Subject: tap-off units for our busbar trunking

We run busbar trunking above the machines in our plants. We need a fused plug-in tap-off unit: a box that plugs onto live trunking and feeds one branch cable. We would take 2,000 a year, at a factory cost near 400 euros without fuses.

The branch carries 250 A on three phases with neutral and earth, at up to 690 V, 50 Hz, in halls at 35 °C. We need IP55 and IK08. The fault level is 50 kA, behind NH size 1 gG fuses that we buy ourselves. Cables are single cores to 150 mm² with M10 lugs up to 30 mm wide, and a 70 mm² earth with an M8 lug. They leave to the right, along the trunking, through M32 glands and one M25.

The trunking's face is 240 mm high, with a rail 3 mm thick and 16 mm wide along each edge. An outlet 39 mm wide and 205 mm high is centred on it. Behind it lie five bars, 6 mm thick, along the run at 40 mm pitch, their edges 11 mm behind the face, earth uppermost and neutral next. A 17 mm socket sits 73 mm left of the outlet's centre and 65 mm above it. Most runs are horizontal; some are risers.

One fitter works from a platform, so please keep to 20 kg without fuses, and to 720 mm wide, 480 mm high and 300 mm out from the trunking's face, glands excluded. No operation should need more than 200 N by hand.

The load is always switched off first. Even so, it must be impossible to plug the unit in or take it off while the branch is connected. Fuses must be dead when they are changed, and a 12 mm test finger must then reach nothing live. We lock off with padlocks of 7 mm shackle, and our electricians carry a double-bit key for 5 mm pins.

---

**What has to happen, and in what order**

The unit goes onto live bars, so the order of events matters more than any single part. The box must go on and come off with its branch disconnected, and the fuses must be dead whenever a hand can reach them. The customer switches the load off first, so I need an isolator, not a load-breaking switch.

A bought four-pole 250 A switch with a linkage to the door is the obvious answer. I would allow 100 euros or more for it, a quarter of the cost aim, and it still needs an interlock. Instead the door carries four copper bridges. Shutting it pushes each bridge into two clips; opening it breaks every pole twice. An open door then means dead fuses, with no linkage to fail. The price is that a door opened under load draws an arc that nothing here is built to quench. Only the electricians' key opens the door, but a key doesn't tell its user that the load must be off, so a yellow plate beside each lock does. Whether that is enough, or a pilot contact must trip the load, is for the customer to answer.

**Fitting it between the limits**

Cables leave along the trunking, so I lay the fuses along it too: plug contacts at the left, isolator in the middle, fuses at the right. Upright fuses need a 206 mm base, a 95 mm isolator block, about 120 mm to bend a 150 mm² core, 44 mm of rims and 32 mm of lifting handle. That is 497 mm against 480. Putting the isolator in front of the fuses adds at least a 47 mm clip and its 20 mm guard distance to a depth of 265 mm, which makes 332 against 300.

The box is 600 x 400 x 200 mm, with poles at 80 mm pitch. The outgoing bolts stand 111 mm from the right wall, so each core runs straight to its lug.

**Current path**

Bars are tinned copper, 4.76 mm thick and 20 mm wide at their narrowest. That is 250/95 = 2.6 A/mm², and 3.4 beside a 4.5 mm screw hole. Four cranked links spread the trunking's 40 mm pitch to 80. One clip blank, 24 mm long in 1.9 mm chromium copper, serves as plug jaw, isolator clip and, formed further shut, fuse clip. There are 19 in a unit, or 38,000 a year, which pays for a multi-slide tool. Two leaves give 91 mm² and 2.7 A/mm². Stainless springs back the copper, so it needn't supply all the force itself.

The bridges are 6 mm copper with bevelled edges, floating in polyamide carriers. The neutral bridge stands 5 mm further in, so it makes first and breaks last. The earth doesn't pass through the isolator. Its jaw stands 6.5 mm further out than the others and touches first.

With about 42 N on each of 16 leaves and friction of 0.2, the bridges drag 134 N at 350 mm from the hinge. The handle is at 443 mm, so the hand feels 106 N. Riding up the bevels raises that to an estimated 146 N. A channel inside the door carries this drag, because the flat skin alone is too limp.

A clear polycarbonate cover shuts in everything that stays live. Its slots are 9.5 mm wide, and the live clips lie 20 mm below its face.

**Hanging on, and the interlock**

Bolts would hold the box, but they need tools overhead and give an interlock nothing to sense. I use a hook at the right end and two quarter-turn clamps at the left. The fitter hangs the hook on the upper rail and swings the box in. A 16 mm guide pin, off centre, finds the 17 mm socket, so the unit fits only one way round; on a riser the pin carries the weight. A heel pin passes under the lower rail so that the hook can't lift off. The clamp legs slope by 4.5 mm, enough to draw the box in while the 12 mm outlet gasket closes to 8.

As the door shuts, a striker lifts a slider by 8 mm, and its keyholes grip flats on both clamp shafts. With the bridges in, the clamps can't turn. An open clamp blocks the slider, and so the door. If someone shuts the door first and then offers up the box, the legs are locked shut and stand 50.7 mm out of the back. They land on rails whose front is 8 mm from the back when home, so they hold the box 42.7 mm short at the clamps, and about 36 mm at the jaws when it swings on its hook. The live jaws reach only 31 mm past the trunking's face, so they stay outside it. A padlock through 8 mm holes in slider and shelf keeps the door from shutting.

**Box, seals and making**

IK08 and the fault level point to steel. At 2,000 a year I laser-cut and fold it, with no press tools. I choose 1.5 mm sheet: 2 mm would add about 3.5 kg over roughly 0.9 m². The rim folds into a gutter with a lip that presses a 6 mm foam gasket to 4.2 mm. Two key-operated cams with ground ramps pull the door onto it. The gland plate is aluminium, so no steel closes round a single core. The mounting pan comes from the same 2.7 mm sheet: at (2.66/1.9)³ x 70/210 = 0.91 it is nearly as stiff as 1.9 mm steel, at half the weight.

Insulators are moulded in flame-retardant glass-filled polyamide, with drafted walls and rounded roots. Terminals and load straps come off progressive dies; the links, neutral bar and earth bar, at one of each per unit, are laser-cut. Pins, bushes and clamp shafts are turned. Fasteners, O-rings, bonded seals and grommets are bought.

**Assembly**

Body and door are welded and coated first. Then come handles, clamp frame, hook, pins, clamps and slider. The shroud and earth bar go in before the mounting pan, which arrives with its insulators fitted. Terminals, straps, links and cover follow from the front, then the gland plate. The door is built up on the bench, dropped onto its lift-off hinges and screwed to its two friction stays. The earth lead comes last.

**Check against the brief**

- Size: met. 647 mm wide from left handle to gland studs, 432 high, and 57 + 200 + 8 = 265 from the trunking's face, against 720, 480 and 300.
- Mass: missed. I estimate about 22.7 kg without fuses against 20. The aluminium pan weighs 1.1 kg over its 0.16 m²; in steel it would be 2.4, and the unit 23.9. Before release, body and door must change to 2.5 mm aluminium as well: over 0.9 m² that is 6.1 kg instead of 10.6, which brings the unit to about 18 kg, still to be weighed. It costs more, the steel parts now welded on need another fixing, and IK08, the fault level and the guide pin's load on a riser have to be tested on the new box. The model still has body and door in steel.
- 250 A at 35 °C: to be tested. Three fuses at 23 W and about 15 W a phase make 114 W. Over 0.8 m² at 5.7 W/m²K the air inside rises about 25 K. At that 60 °C the derating of gG fuses, rated for 40 °C, must be worked out.
- 690 V: to be tested for insulation.
- 50 kA: to be tested. If the fuses cut off near 20 kA peak, bars at 40 mm push apart with 2 kN per metre. A fault ahead of them stays open: the customer must give the let-through of the trunking's protection, and jaws, links and bridges be checked against it.
- IP55 and IK08: to be tested.
- Hand force: to be tested. The door's 146 N relies on contact grease; at friction of 0.3 it reaches about 200 N, with no margin, so the handle must move further from the hinge. A dry fuse pulls out at 4 x 133 x 0.3 = 160 N. Pushing fuses in, plugging in and turning the clamps aren't worked out yet.
- Interlock: met by geometry for both plugging in and removal. The slider begins to lock the shafts about 34 mm before the bridges are home; the phases enter their clips only in the last 24 mm, the neutral in the last 29.
- Dead fuses: met. They can be reached only with the door open, and all phases part before its free edge has moved 45 mm, too little for an arm to reach in.
- Test finger: to be tested. I expect the tip to enter a slot by about 10 mm and stop 10 mm from the clips. There is no shutter, so a thin tool could still reach them; the customer must say whether to add one.
- Fuses, glands and key: met, with clips 80 mm apart, holes of 32.3 and 25.3 mm and a 4.9 mm pin. Lugs: met in width, 34 mm against 30; the 15 mm from bolt to next screw head must be checked against their nose.
- Padlock: met, with 8 mm holes for 7 mm.
- Trunking: met on a horizontal run by nominal sizes, with 1 mm of play at pin and bushes; the trunking's tolerances must be checked against it. On a riser the guide pin loads the 1.5 mm back wall with the whole weight, and that is to be tested.
- Cost: not costed. The door isolator, the shared clip and the folded sheet serve it. Brushing the cut edges before coating is bench work still to be priced, and so is the change to aluminium.

design.py (build123d, millimetres) builds the pieces and their assembly, and ends with product, the parts list, where each made piece names the folder of its shop programs. Its other words: bodies: what moves as one, the first standing still; joins: how the copies of a body hold; joints: a tree, each at 0 in the pose drawn; after: joints that move first; holds_by: the pair that keeps a setting, or hand, or load; stops: copies that meet at the end of a range; loops: pins that close a linkage; followers: pushed along until they touch; springs: their two ends; order: each copy with the way it comes from, and how far; show: about six seconds of the product at work; stands: false if it is held, hung or bolted down; mounted: what a wall, door or bench holds; comes_out: pulls right out; along: threaded on before the wire is fixed; part_of: the larger machine; yearly: how many are made in a year; spec: the ratings, loads, sizes and flows of such a product; turn: leaves its place by turning; tools: tool points with their payload; harnesses: wires and cables with their ends, holds and runs, cut to length. Part 1 of 2:

FILE: design.py
"""Fused plug-in tap-off unit for busbar trunking: 250 A, 3L+N+PE, isolated by opening its door."""
from math import hypot, radians, sqrt, tan

from build123d import *
from build123d.topology import topo_explore_connected_faces


# Stock. Levels named _Y are measured from the door's face toward the back.
LIGHT, T, PLATE, STOUT, HEAVY, BAR_T = 1.21, 1.52, 1.9, 3.04, 3.42, 4.76
BEND = 2 * T
WALL, DRAFT, FINE, PILOT_D, PILOT_L = 3, 1, 0.5, 3.5, 12.5
ROOT, SHUT_OFF = 1.25, 3  # inside corners of mouldings, and the lean where core shuts on cavity
CLEAR_4, CLEAR_5, CLEAR_6, CLINCH_HOLE, STUD_HOLE = 4.5, 5.5, 6.6, 8.7, 7
CORD, GROOVE, WASHER_T, SHIM_T, WAVE_H = 1.5, 1.2, 1.6, 0.5, 0.7  # O-rings squeezed 20%, M6 washers, shims, wave washers at work
SEAL_LEAD = tan(radians(18))  # slope of the lead-ins for O-rings, ISO 3601-2

# Body and door
W, H, D, RIM_Y = 600, 400, 200, 22
BACK_Y = D - T
DOOR_W, DOOR_H, DOOR_D, BEVEL = 596, 396, 18, 10
RIM, SEAL_W, SEAL_T, SQUEEZE = 22, 10, 6, 0.3  # gutter and foam gasket
SEAL_SHIFT = 1  # at top and bottom the gasket lies so far inside the lip's middle, clear of the stay rails
LIP_Y = T + SEAL_T * (1 - SQUEEZE)
MITRE = [(BEND, BEND), (RIM - BEND, RIM - BEND), (RIM - BEND, RIM)]
BOW_D, BOW_SPAN, BOW_H, BOW_R, BOW_Y = 9.525, 100, 26.5, 15, 124
BOW_TAP, BOW_DRILL, BOW_SEAL = 9, 12, 1  # M5, on sealing washers
GRIP_X, GRIP_W, GRIP_L, GRIP_D, GRIP_END, GRIP_BAR = -152, 35, 144, 57, 12, 4
GRIP_SCREW, GRIP_HOLE = (GRIP_L - GRIP_END) / 2, 6
WALL_RIVETS, BOND_SCREW = [(57, 352), (57, 128), (187, 128)], (187, 352)

# Locks
LOCK_X, LOCKS_Z, LOCK_OFFSET, LOCK_L, LOCK_W, LOCK_T, INSERT_D = -234, (350, 50), 6, 50.5, 33, 4, 17
BARREL_D, BARREL_FLATS, STOP_ANGLE, STOP_R = 22, 20, 20, 8.2  # M22 x 1.5 barrel with a stop lug
SHAFT_D, SHAFT_FLATS, SHAFT_TAP, SHAFT_DRILL, SEAT_D, SEAT_L = 11.112, 8, 16, 22, 13.5, 2.1  # clamp shaft, drives and O-ring seats
SPINDLE_D, SPINDLE_SEAT_D = 13, 15.4  # the insert's spindle, whose shoulder bears the cam, and its O-ring seat
CAM_Y, CAM_REACH, CAM_W, CAM_R, CAM_LAND, CAM_SLANT, LEAD_ANGLE = RIM_Y + T, 57, 18, 7, 0.9, 25, 10
BARREL_L, INSERT_END = CAM_Y - 0.2, CAM_Y + HEAVY - 0.2
DRIVE_D, INSERT_LEAD, SEAT_LEAD, LOCK_SEAL_Y = 10.3, 1, 0.8, CAM_Y - 1.5  # the O-ring passes the cam's drive and two lead-ins
WARNING_X, WARNING_W, WARNING_H, WARNING_T = -155, 80, 30, 0.5  # a plate beside each lock

# Hinges, and a stay in the top and the bottom gutter
HINGE_X, HINGE_Y, HINGES_Z, DOOR_OPEN = 291.5, 13, (50, 350), 95
PIN_D, COLLAR_D, COLLAR_T, HINGE_PIN_L, STAY_PIN_L, EYE_R = 5, 8, 1, 20, 5.4, 4.5
BRACKET_Y, BRACKET_SCREWS_X, FLANGE_HOLES_X = 10.5, (140, 230), (170, 185, 200)
BRACKET_T, STAY_T, STAY_X, STAY_L, SLOT_Y, RAIL_W = 6.35, 2.28, 155, 230, 14.5, 17
BRACKET_Z = (H + DOOR_H) / 2 - T - BRACKET_T
STAY_Z = BRACKET_Z - COLLAR_T - STAY_T
RAIL_Z = STAY_Z - COLLAR_T - STAY_T
SLOT_X, STAY_TIP = STAY_X - STAY_L, (-STAY_L, SLOT_Y - BRACKET_Y)
STAY_GROOVE = (4, STAY_T + SHIM_T + WAVE_H, 0.75)  # diameter, start and width for DIN 6799 4

# Contacts: one shape of clip serves as isolator clip, plug-in jaw and, closed further under a heavier spring, NH1 fuse clip
BLADE_T, BAR_W = 6, 20  # IEC 60269-2 NH1 blade; 95 mm2 bars
CLIP_T, CLIP_L, CLIP_H, SPRING_T, FUSE_SPRING_T, RIVET_PITCH, FIX = 1.9, 24, 47, 0.91, 1.52, 12, 16.5
POLES_Z = (80, 160, 240, 320)  # L3, L2, L1, N
GAPS_Z = [(a + b) / 2 for a, b in zip(POLES_Z, POLES_Z[1:])]
PAN_X, PAN_W, PAN_FOOT, PAN_Y, PAN_T = (-251, 206), 308, 22, 180, 2.66  # aluminium, as the gland plate
FUSE_X, BASE_L, BASE_W, BASE_H, PAD_W, HEAD_POCKET = 100, 206, 60, 30, 30, 7
NH1_BODY, NH1_GAP, NH1_STUDS, NH1_HOLES = 75, 80, 175, [(-12.5, 15), (12.5, -15)]  # IEC 60269-2 NH1 base
FUSE_CLIP, FUSE_PULL = (NH1_GAP + CLIP_L) / 2, 100
TERMINAL_W, SIDE_SCREWS = 56, [(s * NH1_STUDS / 2, y) for s in (1, -1) for y in (-21, 21)]  # they leave room for a palm 33 wide
TERMINAL_Y = PAN_Y - BASE_H - BAR_T
LINK_Y = TERMINAL_Y - BAR_T
SWITCH_X, CARRIER_RIVETS, STAGGER = -58.5, 69, 10
CHANNEL_W, CHANNEL_L, CHANNEL_H, CARRIER_Y, BACKING_T = 98, 340, 20, T + LIGHT, 1  # door stiffener, washers behind the rivets
BREAK, BLOCK_L, BLOCK_W = 25, 95, 284
BLOCK_HOLES = [(x, y) for x in (-30, 30) for y in (-80, 80)]
KNIFE_L, KNIFE_H, KNIFE_LAND, KNIFE_WIPE, WIPE, NEUTRAL_LEAD = 74, 24, 4, 24, 20, 5
BRIDGE_H, TANG_W, SOCKET, CARRIER_PIN_HOLE, PIN_GRIP = 69, 30, 18, 6.2, 16.4
KNIFE_Y = LINK_Y - CLIP_H + KNIFE_WIPE
CARRIER_H, CARRIER_W, CARRIER_FOOT = KNIFE_Y - BRIDGE_H + SOCKET - CARRIER_Y, 40, 3.5
SET_BACK, KNIFE_SLOT = 20, 9.5  # the live clips lie so far under the cover's face, behind slots so wide
COVER_X, COVER_L, COVER_W, COVER_H = -118.5, 230, 296, PAN_Y - LINK_Y + CLIP_H + SET_BACK
COVER_EARS = [(s * (COVER_L / 2 + 7.5), y) for s in (-1, 1) for y in (-80, 80)]
SEPARATOR_X, SEPARATOR_L, SEPARATOR_H, SEPARATOR_FOOT, SEPARATOR_SCREWS = 120, 200, 105, 16, 130

# Trunking: five 6 mm bars at 40, 11 behind a face 240 high, with a rail 3 thick and 16 wide along each edge.
# Its outlet is 39 x 205, and beside it a socket of 17 takes the guide pin
TRUNK_Z, TRUNK_H, BAR_PITCH, STAND_OFF, TRUNK_RAIL = 220, 240, 40, 8, 3
*JAWS_Z, EARTH_Z = [TRUNK_Z + BAR_PITCH * i for i in range(-2, 3)]
SHROUD_Z = TRUNK_Z - BAR_PITCH / 2
JAW_X, JAW_Y, JAW_FIX, COLLAR_W, SHROUD_W, SHROUD_L, SHROUD_STUD = -192, 192, 20.5, 72, 110, 163, 46
CUP_W, CUP_D, CUP_WALL, BAR_SLOT, BAR_SLOT_D = 36, 51, 2.5, 9.8, 33
OUTLET_X, OUTLET_W, OUTLET_H, OUTLET_SEAL = JAW_X - 4, 48, 206, 12
HOOK_X, HOOK_W, HOOK_HOLES = 270, 36, (-22, -46)
EARTH_X, EARTH_STUD_Z, DOOR_STUD, WALL_STUD, TIE_STEP, TIE_H = 233, 330, (235, 290), (55, 60), 60, 4.5
PE_X, PE_Y, PE_Z = FUSE_X + NH1_STUDS / 2, 165, 365  # the outgoing earth terminal
GLAND_Y, GLAND_Z, GLAND_W, GLAND_H, GLAND_T, GLAND_RIM, GLAND_SEAL = 143, 216, 110, 362, 2.66, 19, 2.4
GLANDS, GLAND_HOLE, PE_GLAND, PE_HOLE = [(132, z) for z in POLES_Z], 32.3, (157, 357), 25.3  # M32 glands, M25 for the earth core

# Clamps and interlock
RAIL_BACK, PINCH = STAND_OFF + TRUNK_RAIL, 0.3  # the rails push the shut legs out against their springs
BUSH_D, BUSH_L, SPIGOT_D, SPIGOT_L, SPIGOT_SEAL = 25.4, RAIL_BACK - PINCH, 16, 5.5, 1.5  # M16 x 1.5 spigot on a bonded seal
BUSH_BORE, BUSH_SEAT = 11.3, 6  # bore, and the level of its O-ring
LEG_T, LEG_FLAT, LEG_REACH, LEG_DRAW, LEG_DEPTH, LEG_FORK = 6.35, 18, 27.5, 4.5, 40, 22
CLAMP_X, SHELF_Y, LEVER_W, THROW, TRUNK_PLAY = -265, 45, 26, 8, 1
CLAMP_SPAN, CLAMP_Z = TRUNK_H + BUSH_D + TRUNK_PLAY, TRUNK_Z - TRUNK_PLAY / 2
CLAMPS_Z = (CLAMP_Z + CLAMP_SPAN / 2, CLAMP_Z - CLAMP_SPAN / 2)
GUIDE_D, GUIDE_L, HEEL_X, HEEL_L = 16, 60, 150, 17
SPIGOTS = [(CLAMP_X, z) for z in (*CLAMPS_Z, EARTH_Z - 15)] + [(HEEL_X, CLAMPS_Z[1])]  # both bushes, guide pin, heel pin
BUSH_NOSE = [(BUSH_D - 2, BUSH_L), (BUSH_D, BUSH_L - 1)]  # diameters and levels, from the tip
GUIDE_NOSE = [(GUIDE_D - 6, GUIDE_L), (GUIDE_D, GUIDE_L - 8), (GUIDE_D, STAND_OFF), (BUSH_D, STAND_OFF)]
HEEL_NOSE = [(BUSH_D - 5, HEEL_L), (BUSH_D, HEEL_L - 5)]
LEVER_Y, SQUARE_L = SHELF_Y - PLATE - 1.4, HEAVY - 0.2  # the lever sits on a square, against a shoulder and clear of the slider
SHAFT_Y = LEVER_Y - SQUARE_L
SHAFT_FLAT_L = SHELF_Y - SHAFT_Y + 0.8
SHAFT_L = D + BUSH_L + LEG_FORK - SHAFT_Y
JOURNAL_D, JOURNAL_L = 10.2, 10  # the milled end clears the fitted O-ring's bore of 10.5
SHAFT_LEAD = (SHAFT_D - JOURNAL_D) / 2 / SEAL_LEAD
SHAFT_NOSE = [(JOURNAL_D - 0.8, 0), (JOURNAL_D, 0.4), (JOURNAL_D, JOURNAL_L), (SHAFT_D, JOURNAL_L + SHAFT_LEAD)]
CIRCLIP_Y = D - SPIGOT_L - 2 * SHIM_T - WAVE_H
SHAFT_GROOVE = (9, CIRCLIP_Y - 1.1 - SHAFT_Y, 1.15)  # diameter, start and width for DIN 6799 9
STRIKER_X, STRIKER_Z, STRIKER_RIVETS = -253, 235, 25
STRIKER_W, STRIKER_L, WINDOW_W, PADLOCK_Z, PADLOCK_D = 40, 110, 14, 270, 8
COIL_Z, COIL_D, COIL_WIRE, COIL_L = 170, 9, 0.9, 24

# Patterns
DOOR_RIVETS = [(SWITCH_X + s * CARRIER_RIVETS / 2, z + s * shift) for z, shift in zip(POLES_Z, (0, 0, 0, STAGGER)) for s in (-1, 1)]
PAN_STUDS = [(x, H / 2 + s * (PAN_W / 2 + 11)) for x in (-170, 150) for s in (-1, 1)]
SHROUD_STUDS = [(JAW_X + s * SHROUD_STUD, z) for z in (JAWS_Z[0], JAWS_Z[-1], EARTH_Z) for s in (-1, 1)]
PAN_NUTS = ([(FUSE_X + x, z + y) for z in POLES_Z for x, y in NH1_HOLES] + [(SWITCH_X + x, H / 2 + y) for x, y in BLOCK_HOLES]
            + [(COVER_X + x, H / 2 + y) for x, y in COVER_EARS])
SEPARATOR_HOLES = [(SEPARATOR_X + s * SEPARATOR_SCREWS / 2, z) for z in GAPS_Z for s in (-1, 1)]
HOOK_STUDS = [(HOOK_X + x, TRUNK_Z + (TRUNK_H + HOOK_W) / 2) for x in HOOK_HOLES]
GLAND_STUDS = [(s * (GLAND_W - GLAND_RIM) / 2, (i - 1.5) * (GLAND_H - GLAND_RIM) / 3) for s in (-1, 1) for i in range(4)]
CAM_EDGES = {face: Location((CAM_R - CAM_REACH, CAM_W / 2 - CAM_R, z), (0, 0, CAM_SLANT - 180)) * Pos(Y=-CAM_R)
             for face, z in ((1, CAM_LAND / 2), (-1, HEAVY - CAM_LAND / 2))}
UP, DOWN = (Align.CENTER, Align.CENTER, Align.MIN), (Align.CENTER, Align.CENTER, Align.MAX)


def section(points, t, radius=None):
    """A bent sheet's section, from the corners of its middle line and its inside radius."""
    with BuildSketch() as s:
        with BuildLine():
            FilletPolyline(*points, radius=(radius or t) + t / 2)
        trace(line_width=t)
    return s.sketch


def both_sides(points):
    return [(-x, y) for x, y in reversed(points)] + points


def sector(radius, start, end):
    with BuildSketch() as s:
        with BuildLine():
            arc = CenterArc((0, 0), radius, start, end - start)
            Polyline(arc @ 1, (0, 0), arc @ 0)
        make_face()
    return s.sketch


def flatted(d, flats):
    with BuildSketch() as s:
        Circle(d / 2)
        Rectangle(d, flats, mode=Mode.INTERSECT)
    return s.sketch


def lead_in(t, land):
    """What is ground off both faces of an edge along x, with the metal at +y."""
    with BuildPart() as p:
        with BuildSketch(Plane.YZ):
            Polygon((0, land / 2), ((t - land / 2) / tan(radians(LEAD_ANGLE)), t), (0, t), align=None)
            mirror(about=Plane.XZ)
        extrude(amount=KNIFE_L, both=True)
    return p.part


def strip(start, end, width, radius=3):
    with BuildSketch() as s:
        with Locations(((start + end) / 2, 0)):
            RectangleRounded(end - start, width, radius)
    return s.sketch


def seal_groove(bore):
    """The groove in a face for an O-ring of this bore."""
    return ring(bore - 0.6, bore + 2 * CORD + 0.6, GROOVE)


def inside_corners(part, z=None):
    """A moulding's sharp inside edges: all of them, or those that lie at one level."""
    def hollow(edge):
        at = edge @ 0.5
        normals = [Face(face).normal_at(at) for face in topo_explore_connected_faces(edge, part)]
        return normals[0].dot(normals[-1]) < 0.9 and part.solid().is_inside(at + (normals[0] - normals[-1]) * 0.02)
    edges = part.edges() if z is None else part.edges().filter_by_position(Axis.Z, z - 0.01, z + 0.01)
    return edges.filter_by(hollow)


# ---- Enclosure. Shell, walls, door and gland plate have their cut edges brushed to 0.2 or more; drawn square
def make_shell():
    """Back, top and bottom in one sheet, with the gutter and sealing lip."""
    lower = [(LIP_Y, RIM - T / 2), (RIM_Y + T / 2, RIM - T / 2), (RIM_Y + T / 2, T / 2), (D - T / 2, T / 2)]
    with BuildPart() as p:
        with BuildSketch(Plane.YZ):
            add(section(lower + [(y, H - z) for y, z in reversed(lower)], T))
        extrude(amount=W / 2 - T, both=True)
        with BuildSketch(Plane.XZ.shift_origin((0, 0, H / 2))):
            Polygon(*[(W / 2 - a, H / 2 - b) for a, b in [(0, 0), (BEND, 0), *MITRE, (0, RIM)]], align=None)
            mirror(about=Plane.YZ)
            mirror(about=Plane.XZ)
        extrude(amount=-RIM_Y - BEND, mode=Mode.SUBTRACT)
        with BuildSketch(Plane.XZ.offset(-D)):
            with Locations((OUTLET_X, TRUNK_Z)):
                RectangleRounded(OUTLET_W, OUTLET_H, 3)
            for d, places in (6, PAN_STUDS + SHROUD_STUDS + HOOK_STUDS), (SPIGOT_D + 0.3, SPIGOTS):
                with Locations(*places):
                    Circle(d / 2)
        extrude(amount=T, mode=Mode.SUBTRACT)
        with Locations((0, BOW_Y, H)), GridLocations(BOW_SPAN, 0, 2, 1):
            Hole(CLEAR_5 / 2, T)
    return p.part


def end_wall(inward):
    line = [(T / 2, D - T / 2), (T / 2, RIM_Y + T / 2), (RIM - T / 2, RIM_Y + T / 2), (RIM - T / 2, LIP_Y)]
    with BuildPart() as p:
        with BuildSketch(Plane.XY.offset(T / 2)):
            add(section([(inward * x, y) for x, y in line], T))
        extrude(amount=H - T)
        with BuildSketch(Plane((0, 0, H / 2), x_dir=(inward, 0, 0), z_dir=(0, 1, 0))):
            Polygon(*[(a, H / 2 - b) for a, b in [(0, 0), (0, BEND), *MITRE, (RIM, RIM), (RIM, 0)]], align=None)
            mirror(about=Plane.XZ)
        extrude(amount=RIM_Y + BEND, mode=Mode.SUBTRACT)
    return p.part


def left_wall_holes():
    with BuildSketch() as s:
        with Locations(*WALL_RIVETS):
            Circle(4.1 / 2)
        with Locations(BOND_SCREW, (BOW_Y, (H - BOW_SPAN) / 2), (BOW_Y, (H + BOW_SPAN) / 2)):
            Circle(CLEAR_5 / 2)
    return s.sketch


def make_left_wall():
    with BuildPart() as p:
        add(end_wall(1))
        with BuildSketch(Plane.YZ):
            add(left_wall_holes())
        extrude(amount=T, mode=Mode.SUBTRACT)
    return p.part


def make_right_wall():
    with BuildPart() as p:
        add(end_wall(-1))
        with BuildSketch(Plane.YZ.shift_origin((0, GLAND_Y, GLAND_Z))):
            RectangleRounded(GLAND_W - 2 * GLAND_RIM, GLAND_H - 2 * GLAND_RIM, 5)
            with Locations(*GLAND_STUDS):
                Circle(6 / 2)
        extrude(amount=-T, mode=Mode.SUBTRACT)
    return p.part


def make_door():
    side, kink = DOOR_W / 2, tan(radians(22.5))
    face = side - BEVEL - BEND * kink - 0.2
    bevel, wing = side - BEVEL - T * sqrt(2) - 0.4, side - T - 0.2
    with BuildPart() as p:
        with BuildSketch():
            add(section(both_sides([(side - BEVEL - kink * T / 2, T / 2), (side - T / 2, BEVEL + kink * T / 2), (side - T / 2, DOOR_D)]), T))
        extrude(amount=DOOR_H / 2, both=True)
        with Locations((0, 0, DOOR_H / 2), (0, 0, -DOOR_H / 2)):
            Box(2 * face, 2 * T, 2 * (BEND + 1), mode=Mode.SUBTRACT)  # corner reliefs
        with BuildSketch(Plane.ZY):
            add(section(both_sides([((DOOR_H - T) / 2, T / 2), ((DOOR_H - T) / 2, DOOR_D)]), T))
        extrude(amount=face - 0.8, both=True)
        with BuildSketch(Plane.XY.offset(DOOR_H / 2 - T), Plane.XY.offset(-DOOR_H / 2)):
            Polygon(*both_sides([(bevel + BEND + 1, BEND + 1), (wing, wing - bevel), (wing, DOOR_D)]), align=None)
        extrude(amount=T)
        with Locations(*[(x, BRACKET_Y, DOOR_H / 2) for x in FLANGE_HOLES_X]):
            Hole(7.5 / 2, T)
        with Locations(*[(x, BRACKET_Y, 0) for x in BRACKET_SCREWS_X]):
            Hole(CLEAR_5 / 2)  # through the bottom flange too
        with BuildSketch(Plane.XZ.shift_origin((0, 0, -H / 2))):
            with Locations(*[(LOCK_X, z) for z in LOCKS_Z]):
                add(flatted(BARREL_D + 0.4, BARREL_FLATS + 0.3))
            with Locations(*DOOR_RIVETS):
                Circle(4.9 / 2)
            with Locations((STRIKER_X, STRIKER_Z)), GridLocations(0, STRIKER_RIVETS, 1, 2):
                Circle(4.1 / 2)
            with Locations((GRIP_X, H / 2)), GridLocations(0, 2 * GRIP_SCREW, 1, 2):
                Circle(GRIP_HOLE / 2)
        extrude(amount=-T, mode=Mode.SUBTRACT)
    return p.part


def make_door_stiffener():
    """A channel under the carriers, which leads the drag of the knives to the door's flanges."""
    side = (CHANNEL_W - LIGHT) / 2
    with BuildPart() as p:
        with BuildSketch():
            add(section(both_sides([(side, LIGHT / 2), (side, CHANNEL_H)]), LIGHT))
        extrude(amount=CHANNEL_L / 2, both=True)
        with Locations(*[Location((x - SWITCH_X, 0, z - H / 2), (90, 0, 0)) for x, z in DOOR_RIVETS]):
            Hole(5.2 / 2)
    return p.part


def gasket(width, height, band, t, holes=()):
    """Soft closed-cell EPDM foam (ASTM D1056 2A1, about 20 kPa at 25%), drawn at its free thickness"""
    with BuildPart() as p:
        with BuildSketch():
            RectangleRounded(width, height, 8)
            RectangleRounded(width - 2 * band, height - 2 * band, 3, mode=Mode.SUBTRACT)
            for at in holes:
                with Locations(at):
                    Circle(12.4 / 2, mode=Mode.SUBTRACT)  # for a washer that stops the squeeze
        extrude(amount=t)
    return p.part


def make_door_gasket():
    inset = 2 * RIM - T - SEAL_W
    return gasket(W - inset, H - inset - 2 * SEAL_SHIFT, SEAL_W, SEAL_T)


def make_outlet_gasket():
    margin = 2 * (SEAL_W + 4)
    return gasket(OUTLET_W + margin, OUTLET_H + margin, SEAL_W, OUTLET_SEAL)


def make_gland_gasket():
    return gasket(GLAND_W, GLAND_H, GLAND_RIM, GLAND_SEAL, GLAND_STUDS)


def make_gland_plate():
    """Aluminium, so that no steel closes round a single core."""
    with BuildPart() as p:
        with BuildSketch():
            RectangleRounded(GLAND_W, GLAND_H, 8)
            with Locations(*GLAND_STUDS):
                Circle(CLEAR_6 / 2, mode=Mode.SUBTRACT)
            for d, places in (GLAND_HOLE, GLANDS), (PE_HOLE, [PE_GLAND]):
                with Locations(*[(y - GLAND_Y, z - GLAND_Z) for y, z in places]):
                    Circle(d / 2, mode=Mode.SUBTRACT)
        extrude(amount=GLAND_T)
    return p.part


def make_carrying_handle():
    with BuildPart() as p:
        with BuildLine(Plane.XZ):
            FilletPolyline(*both_sides([(BOW_SPAN / 2, BOW_H), (BOW_SPAN / 2, 0)]), radius=BOW_R)
        with BuildSketch():
            with Locations((-BOW_SPAN / 2, 0)):
                Circle(BOW_D / 2)
        sweep()
        with GridLocations(BOW_SPAN, 0, 2, 1):
            Hole(5 / 2, BOW_TAP)
            Hole(4.2 / 2, BOW_DRILL)
    return p.part


def make_bow_plate():
    """Spreads the unit's weight under the top handle."""
    with BuildPart() as p:
        with BuildSketch():
            RectangleRounded(BOW_SPAN + 30, 40, 8)
        extrude(amount=STOUT)
        with GridLocations(BOW_SPAN, 0, 2, 1):
            Hole(CLEAR_5 / 2)
    return p.part


def grip_cores():
    """Pockets, screw holes and O-ring seats in both ends of the handle."""
    with BuildPart() as p:
        with BuildSketch():
            with GridLocations(19, 2 * GRIP_SCREW, 2, 2):
                RectangleRounded(8.2, GRIP_END - 4.4, 1)
            with GridLocations(0, 2 * GRIP_SCREW, 1, 2):
                Circle(4.8 / 2)
        extrude(amount=GRIP_D, taper=FINE)
        with BuildSketch(Plane.YZ):
            RectangleRounded(GRIP_L - 5, 2 * GRIP_D - 5, 6.5)
        extrude(amount=GRIP_W, both=True, mode=Mode.INTERSECT)
        with GridLocations(0, 2 * GRIP_SCREW, 1, 2):
            Cylinder(9.2 / 2, GROOVE, align=UP)
    return p.part


def make_door_handle():
    with BuildPart() as p:
        with BuildSketch(Plane.YZ) as loop:
            Rectangle(GRIP_L, 2 * GRIP_D)
            fillet(loop.vertices(), 9)
        extrude(amount=GRIP_W / 2, taper=FINE)
        fillet(p.edges().group_by(Axis.X)[-1], 2)
        with BuildSketch(Plane.YZ.offset(GRIP_W / 2)):
            with Locations((0, GRIP_D / 2)):
                RectangleRounded(GRIP_L - 2 * GRIP_END, GRIP_D - 2 * GRIP_BAR, 3)
        extrude(amount=-GRIP_W / 2, taper=FINE, mode=Mode.SUBTRACT)
        split(bisect_by=Plane.XY)
        mirror(about=Plane.YZ)
        add(grip_cores(), mode=Mode.SUBTRACT)
    return p.part


# ---- Locks. They stand open; a quarter turn takes the cams behind the rim
def make_lock_housing():
    corner = (22, 13.7)
    with BuildPart() as p:
        with BuildSketch(Plane.XY.shift_origin((LOCK_OFFSET, 0, 0))) as plate:
            with BuildLine():
                for s in (1, -1):
                    ThreePointArc((s * corner[0], -corner[1]), (s * LOCK_L / 2, 0), (s * corner[0], corner[1]))
                    ThreePointArc((-corner[0], s * corner[1]), (0, s * LOCK_W / 2), (corner[0], s * corner[1]))
            make_face()
            fillet(plate.vertices(), 3)
        extrude(amount=LOCK_T, taper=3)
        fillet(p.edges().group_by(Axis.Z)[-1], 2)
        with BuildSketch(Plane.XY.offset(LOCK_T)):
            for i in range(-2, 3):
                with Locations((LOCK_OFFSET, 5 * i)):
                    SlotOverall(41 - i * i, 2.6)
        extrude(amount=-0.6, taper=30, mode=Mode.SUBTRACT)
        with Locations((LOCK_OFFSET + 18, 0, 0)):
            Cylinder(1, LOCK_T + 0.3, align=UP)  # the pip that the insert points to when open
        with BuildSketch():
            add(flatted(BARREL_D, BARREL_FLATS))
        extrude(amount=-BARREL_L)
        draft(p.faces().filter_by(Plane.XZ), Plane.XY.rotated((180, 0, 0)), FINE)
        with BuildSketch(Plane.XY.offset(-BARREL_L)):
            add(sector(BARREL_D / 2 - 0.8, -STOP_ANGLE, STOP_ANGLE))
            Circle(STOP_R - 0.2, mode=Mode.SUBTRACT)
        extrude(amount=-2.8)
        with BuildSketch(Plane.XY.offset(LOCK_T)):
            Circle(SPINDLE_D / 2 + 0.35)
        extrude(amount=-LOCK_T - BARREL_L, taper=FINE, mode=Mode.SUBTRACT)
        with Locations((0, 0, -BARREL_L)):
            Cylinder(SPINDLE_SEAT_D / 2, SEAT_L, align=UP, mode=Mode.SUBTRACT)
            Cone(SPINDLE_SEAT_D / 2 + SEAT_LEAD * SEAL_LEAD, SPINDLE_SEAT_D / 2, SEAT_LEAD, align=UP, mode=Mode.SUBTRACT)
        add(seal_groove(BARREL_D + 3), mode=Mode.SUBTRACT)
    return p.part


def make_lock_insert():
    """For a double-bit key with a 5 mm bore."""
    top = LOCK_T + 4
    with BuildPart() as p:
        with BuildSketch(Plane.XY.offset(LOCK_T)):
            Circle(SPINDLE_D / 2 + 0.24)
        extrude(amount=-LOCK_T - CAM_Y, taper=FINE)
        end = p.faces().sort_by(Axis.Z)[0]
        chamfer(end.edges(), INSERT_LEAD * SEAL_LEAD, INSERT_LEAD, reference=end)
        with BuildSketch(Plane.XY.offset(-CAM_Y)):
            add(flatted(DRIVE_D, SHAFT_FLATS), rotation=90)
        extrude(amount=CAM_Y - INSERT_END, taper=DRAFT)
        with BuildSketch(Plane.XY.offset(LOCK_T)):
            Circle(INSERT_D / 2)
        extrude(amount=top - LOCK_T, taper=3)
        with BuildSketch(Plane.XY.offset(LOCK_T)) as pointer:
            Polygon((3, -7.8), (16, 0), (3, 7.8), align=None)
            fillet(pointer.vertices().sort_by(Axis.X)[-1], 3.5)
        extrude(amount=1.5, taper=3)
        with BuildSketch(Plane.XY.offset(top)):
            Circle(9.2 / 2)
        extrude(amount=-8, taper=2, mode=Mode.SUBTRACT)
        with BuildSketch(Plane.XY.offset(top)):
            Rectangle(2.8, 20)
        extrude(amount=-2.8, taper=2, mode=Mode.SUBTRACT)
        with BuildSketch(Plane.XY.offset(top - 8)):
            Circle(4.9 / 2)
        extrude(amount=7, taper=2)
        with Locations((0, 0, -INSERT_END)):
            Hole(6 / 2, SHAFT_TAP)
            Hole(5 / 2, SHAFT_DRILL)
    return p.part


def lock_cam_blank():
    """The notch in its hub stops it after a quarter turn; turned over, it opens the other way."""
    with BuildPart() as p:
        with BuildSketch():
            Circle(12)
            add(strip(-CAM_REACH, -2, CAM_W, CAM_R))
            add(sector(15, -90 - STOP_ANGLE, STOP_ANGLE), mode=Mode.SUBTRACT)
            Circle(STOP_R - 0.5)
            add(flatted(DRIVE_D + 0.3, SHAFT_FLATS + 0.2), mode=Mode.SUBTRACT)
        extrude(amount=HEAVY)
    return p.part


def make_lock_cam(face):
    """A ramp across its leading corner, on the face toward the rim, draws the door onto its gasket."""
    with BuildPart() as p:
        add(lock_cam_blank())
        with Locations(CAM_EDGES[face]):
            add(lead_in(HEAVY, CAM_LAND), mode=Mode.SUBTRACT)
    return p.part


# ---- Hinges and stays
def make_body_lug():
    """Welded into the gutter; the door's edge swings round behind its eye."""
    lip, rim = W / 2 - RIM + T - HINGE_X, RIM_Y - HINGE_Y
    with BuildPart() as p:
        with BuildSketch() as s:
            Polygon((lip, -5.3), (0, -EYE_R), (0, 4), (-6.2, 4), (-6.2, rim), (lip + T, rim), (lip, rim - T), align=None)
            fillet(s.vertices().sort_by_distance((-6.2, 4))[0], 1)
            Circle(EYE_R)
            Circle(PIN_D / 2 + 0.05, mode=Mode.SUBTRACT)
        extrude(amount=HEAVY)
    return p.part


def make_door_lug():
    side = DOOR_W / 2 - T - HINGE_X
    kink = BEVEL + T * tan(radians(22.5)) - HINGE_Y
    with BuildPart() as p:
        with BuildSketch() as s:
            Polygon((side, kink), (side, EYE_R), (-EYE_R, EYE_R), (-EYE_R, kink - 7), (side - 7, kink - 7), align=None)
            fillet(s.vertices(), T + 0.1)
            Circle(PIN_D / 2 + 0.15, mode=Mode.SUBTRACT)
        extrude(amount=HEAVY)
    return p.part


def pivot_pin(length, spigot):
    with BuildPart() as p:
        with Locations((0, 0, -COLLAR_T - spigot)):
            Cylinder(PIN_D / 2, spigot + COLLAR_T + length, align=UP)
        chamfer(p.edges().sort_by(Axis.Z)[-1], 0.5)
        Cylinder(COLLAR_D / 2, COLLAR_T, align=DOWN)
    return p.part


def groove(d, start, width):
    with BuildPart() as p:
        with BuildSketch(Plane.XY.offset(start)):
            Circle(d)
            Circle(d / 2, mode=Mode.SUBTRACT)
        extrude(amount=width)
    return p.part


def make_hinge_pin():
    return pivot_pin(HINGE_PIN_L, HEAVY)


def make_stay_pin():
    with BuildPart() as p:
        add(pivot_pin(STAY_PIN_L, STAY_T))
        add(groove(*STAY_GROOVE), mode=Mode.SUBTRACT)
    return p.part


def make_stay_bracket():
    with BuildPart() as p:
        with BuildSketch(Plane.XY.shift_origin((-STAY_X, 0, 0))):
            add(strip(BRACKET_SCREWS_X[0] - 9, BRACKET_SCREWS_X[1] + 9, 14.5))
        extrude(amount=BRACKET_T)
        Hole(PIN_D / 2 + 0.05)
        with Locations(*[(x - STAY_X, 0) for x in BRACKET_SCREWS_X]):
            Hole(5 / 2)
    return p.part


def make_stay_arm():
    with BuildPart() as p:
        with BuildSketch():
            SlotCenterPoint(Vector(STAY_TIP) / 2, (0, 0), 11)
            Circle(PIN_D / 2 + 0.15, mode=Mode.SUBTRACT)
            with Locations(STAY_TIP):
                Circle(PIN_D / 2 + 0.05, mode=Mode.SUBTRACT)
        extrude(amount=STAY_T)
    return p.part


def make_stay_rail():
    """Welded into the gutter. The arm's pin grips it under a wave washer, and meets the end of its slot when the door is fully open."""
    pivot = Vector(STAY_X - HINGE_X, BRACKET_Y - HINGE_Y).rotate(Axis.Z, DOOR_OPEN) + Vector(HINGE_X - SLOT_X, HINGE_Y - SLOT_Y)
    end = pivot.X - sqrt(hypot(*STAY_TIP) ** 2 - pivot.Y ** 2)
    with BuildPart() as p:
        with BuildSketch():
            with Locations((end / 2, RIM_Y - SLOT_Y - RAIL_W / 2)):
                RectangleRounded(end + 40, RAIL_W, 2)
            SlotCenterPoint((end / 2 - 1, 0), (end - 0.2, 0), PIN_D + 0.4, mode=Mode.SUBTRACT)
        extrude(amount=STAY_T)
    return p.part


# ---- Path of the current
def make_contact_clip():
    """Drawn spread by its blade; at rest it is 5 open, 4.8 as a jaw and 3.6 as a fuse clip"""
    leaf = (BLADE_T + CLIP_T) / 2
    with BuildPart() as p:
        with BuildSketch(Plane.YZ):
            add(section(both_sides([(8.5, CLIP_T / 2), (leaf, CLIP_H - 18), (leaf, CLIP_H - 6), (leaf + 2.5, CLIP_H - 0.4)]), CLIP_T))
        extrude(amount=CLIP_L / 2, both=True)
        with GridLocations(RIVET_PITCH, 0, 2, 1):
            Hole(4.1 / 2, CLIP_T)
    return p.part


def make_clip_spring(t=SPRING_T):
    """Lies under the bar, out of the current's way, and presses on both leaves of the clip."""
    leaf = (BLADE_T + t) / 2 + CLIP_T
    with BuildPart() as p:
        with BuildSketch(Plane.YZ):
            add(section(both_sides([(BAR_W / 2 + 6.4 * t, -BAR_T - t / 2), (leaf, CLIP_H - 14), (leaf, CLIP_H - 8)]), t, 4 * t))
        extrude(amount=CLIP_L / 2, both=True)
        with GridLocations(RIVET_PITCH, 0, 2, 1):
            Hole(4.1 / 2, 2 * BAR_T)
    return p.part


def bar_holes(clips=(), screws=(), bolts=()):
    with BuildSketch() as s:
        for d, places in (4.1, [x + s * RIVET_PITCH / 2 for x in clips for s in (-1, 1)]), (CLEAR_4, screws), (11, bolts):
            for x in places:
                with Locations((x, 0)):
                    Circle(d / 2)
    return s.sketch


def paddle(start, shoulder, end, width):
    """A bar that widens to a terminal pad."""
    edge = [(start, BAR_W / 2), (shoulder - 5, BAR_W / 2), (shoulder, width / 2), (end, width / 2)]
    with BuildSketch() as s:
        Polygon(*[(x, -y) for x, y in edge], *reversed(edge), align=None)
        fillet(s.vertices(), 3)
    return s.sketch


def make_terminal():
    """A screw on each side of the bolt takes the spanner's torque and the cable's pull, a third the pull of the fuse."""
    with BuildPart() as p:
        with BuildSketch():
            add(paddle(NH1_GAP / 2, NH1_STUDS / 2 - 8, (NH1_STUDS + PAD_W) / 2, TERMINAL_W))
            add(bar_holes([FUSE_CLIP], [FUSE_CLIP + FIX], [NH1_STUDS / 2]), mode=Mode.SUBTRACT)
            with Locations(*SIDE_SCREWS[:2]):
                Circle(CLEAR_4 / 2, mode=Mode.SUBTRACT)
        extrude(amount=-BAR_T)
    return p.part


def make_neutral_bar():
    with BuildPart() as p:
        with BuildSketch():
            RectangleRounded(NH1_STUDS + PAD_W, PAD_W, 3)
            add(bar_holes([], [-FUSE_CLIP - FIX, FUSE_CLIP + FIX], [-NH1_STUDS / 2, NH1_STUDS / 2]), mode=Mode.SUBTRACT)
        extrude(amount=-BAR_T)
    return p.part


def make_load_strap():
    bolt = FUSE_X - NH1_STUDS / 2 - SWITCH_X - BREAK
    with BuildPart() as p:
        with BuildSketch():
            add(paddle(-CLIP_L / 2, bolt - 10, bolt + 14, PAD_W))
            add(bar_holes([0], [FIX], [bolt]), mode=Mode.SUBTRACT)
        extrude(amount=-BAR_T)
    return p.part


def make_link(pole):
    """From a jaw, up out of the shroud and across to its pole's live clip."""
    clip, across, rise = SWITCH_X - BREAK - JAW_X, POLES_Z[pole] - JAWS_Z[pole], JAW_Y - BAR_T - LINK_Y
    start, riser, end = -JAW_FIX - 7, 25, clip + CLIP_L / 2
    with BuildPart() as p:
        with BuildSketch(Plane.XZ.shift_origin((0, 0, -BAR_T / 2))):
            add(section([(start, 0), (riser, 0), (riser, rise), (end, rise)], BAR_T))
        extrude(amount=abs(across) + BAR_W, both=True)
        with BuildSketch(Plane.XY.offset(-BAR_T)):
            add(section([(start, 0), (riser + 26, 0), (clip - 26, across), (end, across)], BAR_W, 3))
            add(bar_holes([0], [-JAW_FIX]), mode=Mode.SUBTRACT)
            with Locations((clip, across)):
                add(bar_holes([0], [-FIX]), mode=Mode.SUBTRACT)
        extrude(amount=rise + BAR_T, mode=Mode.INTERSECT)
    return p.part


def make_earth_bar():
    """From its jaw under the pan to the body's stud, then round the pan's corner and up to a terminal in line with its gland."""
    stud, pad, across, rise = EARTH_X - JAW_X, PE_X - JAW_X, PE_Z - EARTH_Z, BACK_Y - BAR_T - PE_Y
    turn, riser = stud - 15, pad + 22
    with BuildPart() as p:
        with BuildSketch():
            add(section([(-SHROUD_STUD - 11, 0), (stud, 0), (stud, across), (turn, across)], BAR_W, 3))
            add(bar_holes([0]), mode=Mode.SUBTRACT)
            with GridLocations(2 * SHROUD_STUD, 0, 2, 1):
                Circle(CLEAR_6 / 2, mode=Mode.SUBTRACT)
            with Locations((stud, EARTH_STUD_Z - EARTH_Z)):
                Circle(9.5 / 2, mode=Mode.SUBTRACT)
        extrude(amount=-BAR_T)
        with BuildSketch(Plane.XZ.shift_origin((0, 0, -BAR_T / 2)).offset(-across)):
            add(section([(turn, 0), (riser, 0), (riser, rise), (pad - 13, rise)], BAR_T))
        extrude(amount=BAR_W / 2, both=True)
        with Locations((pad, across)):
            Hole(8 / 2)
    return p.part


def bridge_blank(t):
    with BuildPart() as p:
        with BuildSketch() as s:
            Polygon(*both_sides([(KNIFE_L / 2, 0), (KNIFE_L / 2, KNIFE_H), (TANG_W / 2, KNIFE_H), (TANG_W / 2, BRIDGE_H)]), align=None)
            fillet(s.vertices(), 3.5)
            with Locations((0, BRIDGE_H - SOCKET / 2)):
                Circle(6.4 / 2, mode=Mode.SUBTRACT)
        extrude(amount=t / 2, both=True)
    return p.part


def make_bridge():
    with BuildPart() as p:
        add(bridge_blank(BLADE_T))
        add(lead_in(BLADE_T, KNIFE_LAND), mode=Mode.SUBTRACT)
    return p.part


# ---- Insulators and mounting pan
def carrier_moulding(lead=0, stagger=0):
    """The neutral's is taller, so that it makes first, and its staggered holes fit no phase."""
    height = CARRIER_H + lead
    with BuildPart() as p:
        with BuildSketch():
            RectangleRounded(CARRIER_RIVETS + 20, CARRIER_W, 5)
        extrude(amount=CARRIER_FOOT, taper=DRAFT)
        with BuildSketch():
            RectangleRounded(47, 23.8, 8)
        extrude(amount=height, taper=4.5)
        with BuildSketch():
            RectangleRounded(47 - 2 * WALL, 23.8 - 2 * WALL, 5.5)
        extrude(amount=height - SOCKET - WALL, taper=4.5, mode=Mode.SUBTRACT)
        fillet(inside_corners(p.part), WALL / 2)
        with BuildSketch(Plane.XY.offset(height)):
            Rectangle(TANG_W + 0.6, BLADE_T + 0.45)
        extrude(amount=-SOCKET, taper=FINE, mode=Mode.SUBTRACT)
        fillet(inside_corners(p.part, height - SOCKET).filter_by(Axis.Y), WALL / 2)
        with Locations((-CARRIER_RIVETS / 2, stagger), (CARRIER_RIVETS / 2, -stagger)):
            Hole(4.9 / 2)
    return p.part


def make_carrier(lead=0, stagger=0):
    with BuildPart() as p:
        add(carrier_moulding(lead, stagger))
        with Locations(Location((0, 0, CARRIER_H + lead - SOCKET / 2), (90, 0, 0))):
            Hole(CARRIER_PIN_HOLE / 2)
    return p.part


def circles(places, d):
    with BuildSketch() as s:
        with Locations(*places):
            Circle(d / 2)
    return s.sketch


def hexagons(places, flats, radius):
    with BuildSketch() as s:
        with Locations(*places):
            RegularPolygon(flats / 2, 6, major_radius=False, rotation=30)
        fillet(s.vertices(), radius)
    return s.sketch


def bosses(outlines, level, depth):
    """Bosses that hang from a ceiling at this level, with their roots rounded."""
    with BuildPart() as p:
        with BuildSketch(Plane.XY.offset(level)):
            add(outlines)
        extrude(amount=-depth, taper=FINE)
        with BuildSketch(Plane.XY.offset(level)):
            Rectangle(W, H)
        extrude(amount=WALL)
        fillet(inside_corners(p.part), ROOT)
    return p.part


def plinth(length, width, height, wells, pads, pad_size, clips, screws, spring_t, bolts=()):
    """A hollow insulating base. Bars lie on its pads, their springs on its deck, their rivets in its holes, the M10 heads in its pockets."""
    deck = height - spring_t
    ceiling = deck - WALL
    with BuildPart() as outside:
        with BuildSketch():
            RectangleRounded(length, width, 5)
        extrude(amount=deck, taper=DRAFT)
    with BuildPart() as p:
        add(outside)
        with BuildSketch():
            RectangleRounded(length - 2 * WALL, width - 2 * WALL, 2)
        extrude(amount=ceiling, taper=DRAFT, mode=Mode.SUBTRACT)
        fillet(inside_corners(p.part), ROOT)
        add(bosses(circles(wells, 19.5), ceiling, ceiling))
        add(bosses(circles(screws, 9), ceiling, PILOT_L + 1.5 - WALL))
        if bolts:
            add(bosses(hexagons(bolts, 21.5, WALL), ceiling, HEAD_POCKET - spring_t))
        add(outside, mode=Mode.INTERSECT)
        with BuildSketch(Plane.XY.offset(deck)):
            add(circles(wells, 14.5))
        extrude(amount=-ceiling, taper=FINE, mode=Mode.SUBTRACT)
        fillet(inside_corners(p.part, WALL), 0.8)
        with Locations(*[(x, y, deck) for x, y in pads]):
            Box(*pad_size, spring_t, align=UP)
        with BuildSketch(Plane.XY.offset(height)):
            add(circles(screws, PILOT_D))
        extrude(amount=-PILOT_L, taper=FINE, mode=Mode.SUBTRACT)
        if bolts:
            with BuildSketch(Plane.XY.offset(height)):
                add(hexagons(bolts, 16.4, 0.7))
            extrude(amount=-HEAD_POCKET, taper=FINE, mode=Mode.SUBTRACT)
            fillet(inside_corners(p.part, height - HEAD_POCKET), 0.5)
        with Locations(*wells):
            Hole(7 / 2)
        with Locations(*clips), GridLocations(RIVET_PITCH, 0, 2, 1):
            Hole(7.6 / 2)
    return p.part


def make_neutral_base(pad_w=PAD_W, side_screws=()):
    def ends(x):
        return [(-x, 0), (x, 0)]
    screws = [*ends(FUSE_CLIP + FIX), *side_screws]
    return plinth(BASE_L, BASE_W, BASE_H, NH1_HOLES, ends(83), (36, pad_w), ends(FUSE_CLIP), screws, FUSE_SPRING_T, ends(NH1_STUDS / 2))


def make_fuse_base():
    """Cheeks guard the clips. The walls between them centre the fuse's body and seat its blades."""
    room, span, seat, deck = NH1_BODY + 0.6, 42, 1.9, BASE_H - FUSE_SPRING_T
    with BuildPart() as p:
        add(make_neutral_base(TERMINAL_W - 4, SIDE_SCREWS))
        with BuildSketch(Plane.XY.offset(deck)) as walls:
            with GridLocations(room + CLIP_L, span, 2, 2):
                Rectangle(CLIP_L, 2.5)
            with GridLocations(room + seat, 0, 2, 1):
                Rectangle(seat, span)
            fillet(walls.vertices().group_by(lambda v: abs(v.X))[1], ROOT + 0.25)
        extrude(amount=FUSE_SPRING_T + BAR_T + CLIP_H - WIPE, taper=FINE)
        fillet(inside_corners(p.part, deck).filter_by(lambda e: abs(e.center().X) < FUSE_CLIP + CLIP_L / 2), ROOT)
        with Locations((-FUSE_CLIP, 0, deck), (FUSE_CLIP, 0, deck)):  # flat seats for the springs
            Box(CLIP_L + 0.4, 28, ROOT, align=UP, mode=Mode.SUBTRACT)
    return p.part


def make_contact_block():
    def rows(x):
        return [(s * x, z - H / 2) for z in POLES_Z for s in (-1, 1)]
    return plinth(BLOCK_L, BLOCK_W, BASE_H + BAR_T, BLOCK_HOLES, rows(BREAK + FIX + 0.5), (8, PAD_W), rows(BREAK), rows(BREAK + FIX), SPRING_T)


def shroud_cells():
    with BuildPart() as p:
        with BuildSketch(Plane.XY.offset(WALL + ROOT)):
            with Locations((0, TRUNK_Z - SHROUD_Z)), GridLocations(0, BAR_PITCH, 1, 5):
                RectangleRounded(CUP_W - 2 * CUP_WALL, BAR_PITCH - WALL, 2)
        extrude(amount=CUP_WALL - CUP_D - WALL - ROOT, taper=FINE)
        fillet(p.edges().group_by(Axis.Z)[0], ROOT)
    return p.part


def shroud_slots():
    with BuildPart() as p:
        with BuildSketch(Plane.XY.offset(-CUP_D)):
            with Locations((0, TRUNK_Z - SHROUD_Z)), GridLocations(0, BAR_PITCH, 1, 5):
                Rectangle(CUP_W + 6, BAR_SLOT)
        extrude(amount=BAR_SLOT_D, taper=SHUT_OFF)
    return p.part


def make_shroud():
    """Five cups guard the jaws and enter the outlet; their tapered slots centre the bars. The bosses hold the links and stop on the trunking's face."""
    seat = BACK_Y - JAW_Y
    with BuildPart() as p:
        with BuildSketch():
            RectangleRounded(SHROUD_W, SHROUD_L + 3, 5)
        extrude(amount=WALL, taper=DRAFT)
        with BuildSketch(Plane.XY.offset(WALL)):
            RectangleRounded(COLLAR_W, SHROUD_L - 0.5, 4)
        extrude(amount=20, taper=FINE)
        with BuildSketch(Plane.XY.offset(WALL + 20)):
            RectangleRounded(COLLAR_W - 2 * CUP_WALL, SHROUD_L - 2 * CUP_WALL, 2)
        extrude(amount=-20, taper=FINE, mode=Mode.SUBTRACT)
        with BuildSketch() as cups:
            with Locations((0, TRUNK_Z - SHROUD_Z)):
                RectangleRounded(CUP_W, SHROUD_L + BAR_PITCH, 4)
        extrude(amount=-CUP_D, taper=FINE)
        fillet(p.edges().group_by(Axis.Z)[0], 3)
        under_flange = Box(COLLAR_W, SHROUD_L + 2.8, WALL, mode=Mode.PRIVATE)
        add(bosses(cups.sketch, 0, CUP_D) & under_flange)
        for reach in seat, -T - STAND_OFF:
            with BuildSketch():
                with Locations((-JAW_FIX, 0)), GridLocations(0, BAR_PITCH, 1, 4):
                    Circle(9.5 / 2)
            extrude(amount=reach, taper=DRAFT)
        fillet(inside_corners(p.part, WALL), ROOT)
        with BuildSketch(Plane.XY.offset(seat)):
            with Locations((-JAW_FIX, 0)), GridLocations(0, BAR_PITCH, 1, 4):
                Circle(PILOT_D / 2)
        extrude(amount=-PILOT_L, taper=FINE, mode=Mode.SUBTRACT)
        add(shroud_cells(), mode=Mode.SUBTRACT)
        add(shroud_slots(), mode=Mode.SUBTRACT)
        with GridLocations(2 * SHROUD_STUD, 3 * BAR_PITCH, 2, 2):
            Hole(CLEAR_6 / 2)
    return p.part


def cover_outside():
    with BuildPart() as p:
        with BuildSketch():
            RectangleRounded(COVER_L, COVER_W, 8)
        extrude(amount=COVER_H, taper=DRAFT)
        fillet(p.edges().group_by(Axis.Z)[-1], WALL + 1.5)
    return p.part

def cover_ways():
    """The ways out for the load straps."""
    with BuildPart() as p:
        with BuildSketch():
            with Locations(*[(COVER_L / 2, z - H / 2) for z in POLES_Z]):
                Rectangle(16, BAR_W + 6.5)
        extrude(amount=PAN_Y - LINK_Y + 1, taper=SHUT_OFF)
        fillet(p.edges().group_by(Axis.Z)[-1].filter_by(Axis.X), WALL / 2)
    return p.part


def make_live_cover():
    """Shuts in all that stays live with the door open. Its slots pass a knife, and stop a finger over 8 short of the clips."""
    switch, pitch = SWITCH_X - COVER_X, POLES_Z[1] - POLES_Z[0]
    with BuildPart() as p:
        add(cover_outside())
        with BuildSketch():
            with Locations(*COVER_EARS):
                RectangleRounded(19, 16, 2)
        extrude(amount=WALL, taper=DRAFT)
        with BuildSketch():
            RectangleRounded(COVER_L - 2 * WALL, COVER_W - 2 * WALL, 8 - WALL)
        extrude(amount=COVER_H - WALL, taper=DRAFT, mode=Mode.SUBTRACT)
        fillet(p.faces().filter_by(Plane.XY).sort_by(Axis.Z)[-2].edges(), 1.5)
        with BuildSketch(Plane.XY.offset(COVER_H - WALL)):  # barriers between the poles
            with Locations((switch + 5.5, 0)), GridLocations(0, pitch, 1, 3):
                Rectangle(BLOCK_L - 2, 2.5)
        extrude(amount=WALL + 4 - SET_BACK - CLIP_H, taper=FINE)
        fillet(inside_corners(p.part), ROOT)
        add(cover_ways(), mode=Mode.SUBTRACT)
        with BuildSketch(Plane.XY.offset(COVER_H)):
            with GridLocations(0, pitch, 1, 4):
                add(strip(switch - KNIFE_L / 2 - 13, switch + KNIFE_L / 2 + 1, KNIFE_SLOT, 1))
        extrude(amount=-WALL, taper=3, mode=Mode.SUBTRACT)
        with Locations(*COVER_EARS):
            Hole(7 / 2)
    return p.part


def make_separator():
    screws = [(s * SEPARATOR_SCREWS / 2, 0) for s in (-1, 1)]
    with BuildPart() as p:
        with BuildSketch():
            Rectangle(SEPARATOR_L, 3.6)
        extrude(amount=SEPARATOR_H, taper=FINE)
        fillet(p.edges().group_by(Axis.Z)[-1].filter_by(Axis.Y), 20)
        with BuildSketch():
            RectangleRounded(SEPARATOR_SCREWS + 30, SEPARATOR_FOOT, 3)
        extrude(amount=WALL, taper=DRAFT)
        extrude(circles(screws, 9), amount=18, taper=FINE)
        fillet(inside_corners(p.part), WALL / 2)
        extrude(circles(screws, PILOT_D), amount=15.5, taper=FINE, mode=Mode.SUBTRACT)
    return p.part


def make_mounting_pan():
    web, foot = (PAN_W - PAN_T) / 2, PAN_Y - BACK_Y + PAN_T / 2
    with BuildPart() as p:
        with BuildSketch(Plane.YZ.offset(PAN_X[0])):
            add(section(both_sides([(web, -PAN_T / 2), (web, foot), (PAN_W / 2 + PAN_FOOT, foot)]), PAN_T))
        extrude(amount=PAN_X[1] - PAN_X[0])
        with BuildSketch(Plane.XY.shift_origin((0, -H / 2, 0))):
            with Locations((JAW_X, SHROUD_Z)):
                RectangleRounded(COLLAR_W + 2, SHROUD_L + 2, 4)
            with Locations((PE_X - 22, (H + PAN_W) / 2 - 8)):  # room for the earth terminal
                RectangleRounded(60, 40, 2, align=Align.MIN)
            for d, places in (CLINCH_HOLE, PAN_NUTS), (STUD_HOLE, PAN_STUDS), (CLEAR_4, SEPARATOR_HOLES):
                with Locations(*places):
                    Circle(d / 2)
        extrude(amount=PAN_Y - D, mode=Mode.SUBTRACT)
    return p.part


# ---- Hook, clamps and interlock
def make_hook():
    """Hangs on the trunking's upper rail; the box swings in about it."""
    throat, depth = RAIL_BACK + 0.5, RAIL_BACK + 14
    with BuildPart() as p:
        with BuildSketch():
            add(section([(HOOK_HOLES[1] - 12, HEAVY / 2), (0, HEAVY / 2), (0, depth)], HEAVY))
        extrude(amount=HOOK_W)
        with BuildSketch(Plane.YZ):
            Polygon((throat, 0), (throat, -9), (throat + 3, -15), (depth - 4, -15), (depth, 0), align=None)
        extrude(amount=HEAVY / 2, both=True)
        with Locations(*[Location((x, 0, HOOK_W / 2), (90, 0, 0)) for x in HOOK_HOLES]):
            Hole(CLEAR_6 / 2)
    return p.part


def make_clamp_frame():
    """Backs the left wall and its handle. Its shelf bears the shafts and slider, its two tabs stop the levers."""
    wall, shelf, tab, half = T + PLATE / 2 - W / 2 - CLAMP_X, SHELF_Y + PLATE / 2, (LEVER_W + PLATE) / 2, CLAMP_SPAN / 2 + 33
    with BuildPart() as p:
        with BuildSketch():
            add(section([(wall, BACK_Y - 2), (wall, shelf), (tab, shelf), (tab, SHELF_Y - 10)], PLATE))
        extrude(amount=half, both=True)
        with Locations((10, SHELF_Y)):
            Box(10, 30, CLAMP_SPAN + LEVER_W, align=(Align.MIN, Align.CENTER, Align.CENTER), mode=Mode.SUBTRACT)
        with BuildSketch(Plane.XZ.offset(-SHELF_Y)):
            with GridLocations(0, CLAMP_SPAN, 1, 2):
                Circle(JOURNAL_D / 2 + 0.15)
            with Locations((0, STRIKER_Z - CLAMP_Z)):
                Rectangle(WINDOW_W, STRIKER_W + 2)
            with Locations((0, COIL_Z + COIL_L - CLAMP_Z)):
                add(spring_window(), rotation=180)
            with Locations((0, PADLOCK_Z - CLAMP_Z)):
                Circle(PADLOCK_D / 2)
        extrude(amount=-PLATE, mode=Mode.SUBTRACT)
        with BuildSketch(Plane.YZ.shift_origin((0, 0, -CLAMP_Z)).offset(wall)):
            add(left_wall_holes())
        extrude(amount=PLATE, both=True, mode=Mode.SUBTRACT)
    return p.part


def spring_window():
    with BuildSketch() as s:
        Polygon(*both_sides([(2, 4), (2, 0), (COIL_D / 2 + 0.3, 0), (COIL_D / 2 + 0.3, COIL_L + THROW + 1)]), align=None)
    return s.sketch


def make_slider():
    """The striker lifts it until its keyholes hold the flats of both shafts. An open clamp bars it, and so the door.

    So does a padlock through it and the shelf, which locks the isolator off."""
    with BuildPart() as p:
        with BuildSketch():
            RectangleRounded(21, CLAMP_SPAN + 42, 3)
            with GridLocations(0, CLAMP_SPAN, 1, 2):
                Rectangle(SHAFT_FLATS + 0.4, JOURNAL_D + 3, mode=Mode.SUBTRACT)
                with Locations((0, THROW)):
                    Circle(JOURNAL_D / 2 + 0.2, mode=Mode.SUBTRACT)
            with Locations((0, STRIKER_Z - CLAMP_Z - 1)):
                Rectangle(WINDOW_W, STRIKER_W + 2, mode=Mode.SUBTRACT)
            with Locations((0, COIL_Z - CLAMP_Z)):
                add(spring_window(), mode=Mode.SUBTRACT)
            with Locations((0, PADLOCK_Z + THROW - CLAMP_Z)):
                Circle(PADLOCK_D / 2, mode=Mode.SUBTRACT)
        extrude(amount=PLATE)
    return p.part


def make_slider_spring():
    return ring(COIL_D - 2 * COIL_WIRE, COIL_D, COIL_L)  # the room that the coil takes


def make_striker():
    """Its foot reaches under both screws of the door handle, which share a knock with the rivets."""
    blade, edge, grip = CLAMP_X + 4 - STRIKER_X, STRIKER_W / 2, (GRIP_X - STRIKER_X, 0, H / 2 - STRIKER_Z)
    with BuildPart() as p:
        with BuildSketch():
            add(section([(grip[0], STOUT / 2), (blade, STOUT / 2), (blade, STRIKER_L)], STOUT))
        extrude(amount=edge, both=True)
        with BuildSketch(Plane.XZ.shift_origin(grip)):
            RectangleRounded(26, GRIP_L + 12, 8)
            with GridLocations(0, 2 * GRIP_SCREW, 1, 2):
                Circle(CLEAR_6 / 2, mode=Mode.SUBTRACT)
        extrude(amount=-STOUT)
        with BuildSketch(Plane.YZ):  # the ramp that lifts the slider, and a lead-in below
            Polygon((STRIKER_L, edge), (STRIKER_L - 22, edge), (STRIKER_L, edge - THROW - 3), align=None)
            Polygon((STRIKER_L, -edge), (STRIKER_L, 3 - edge), (STRIKER_L - 6, -edge), align=None)
        extrude(amount=-20, mode=Mode.SUBTRACT)
        with Locations(Plane.XZ), GridLocations(0, STRIKER_RIVETS, 1, 2):
            Hole(4.1 / 2)
    return p.part
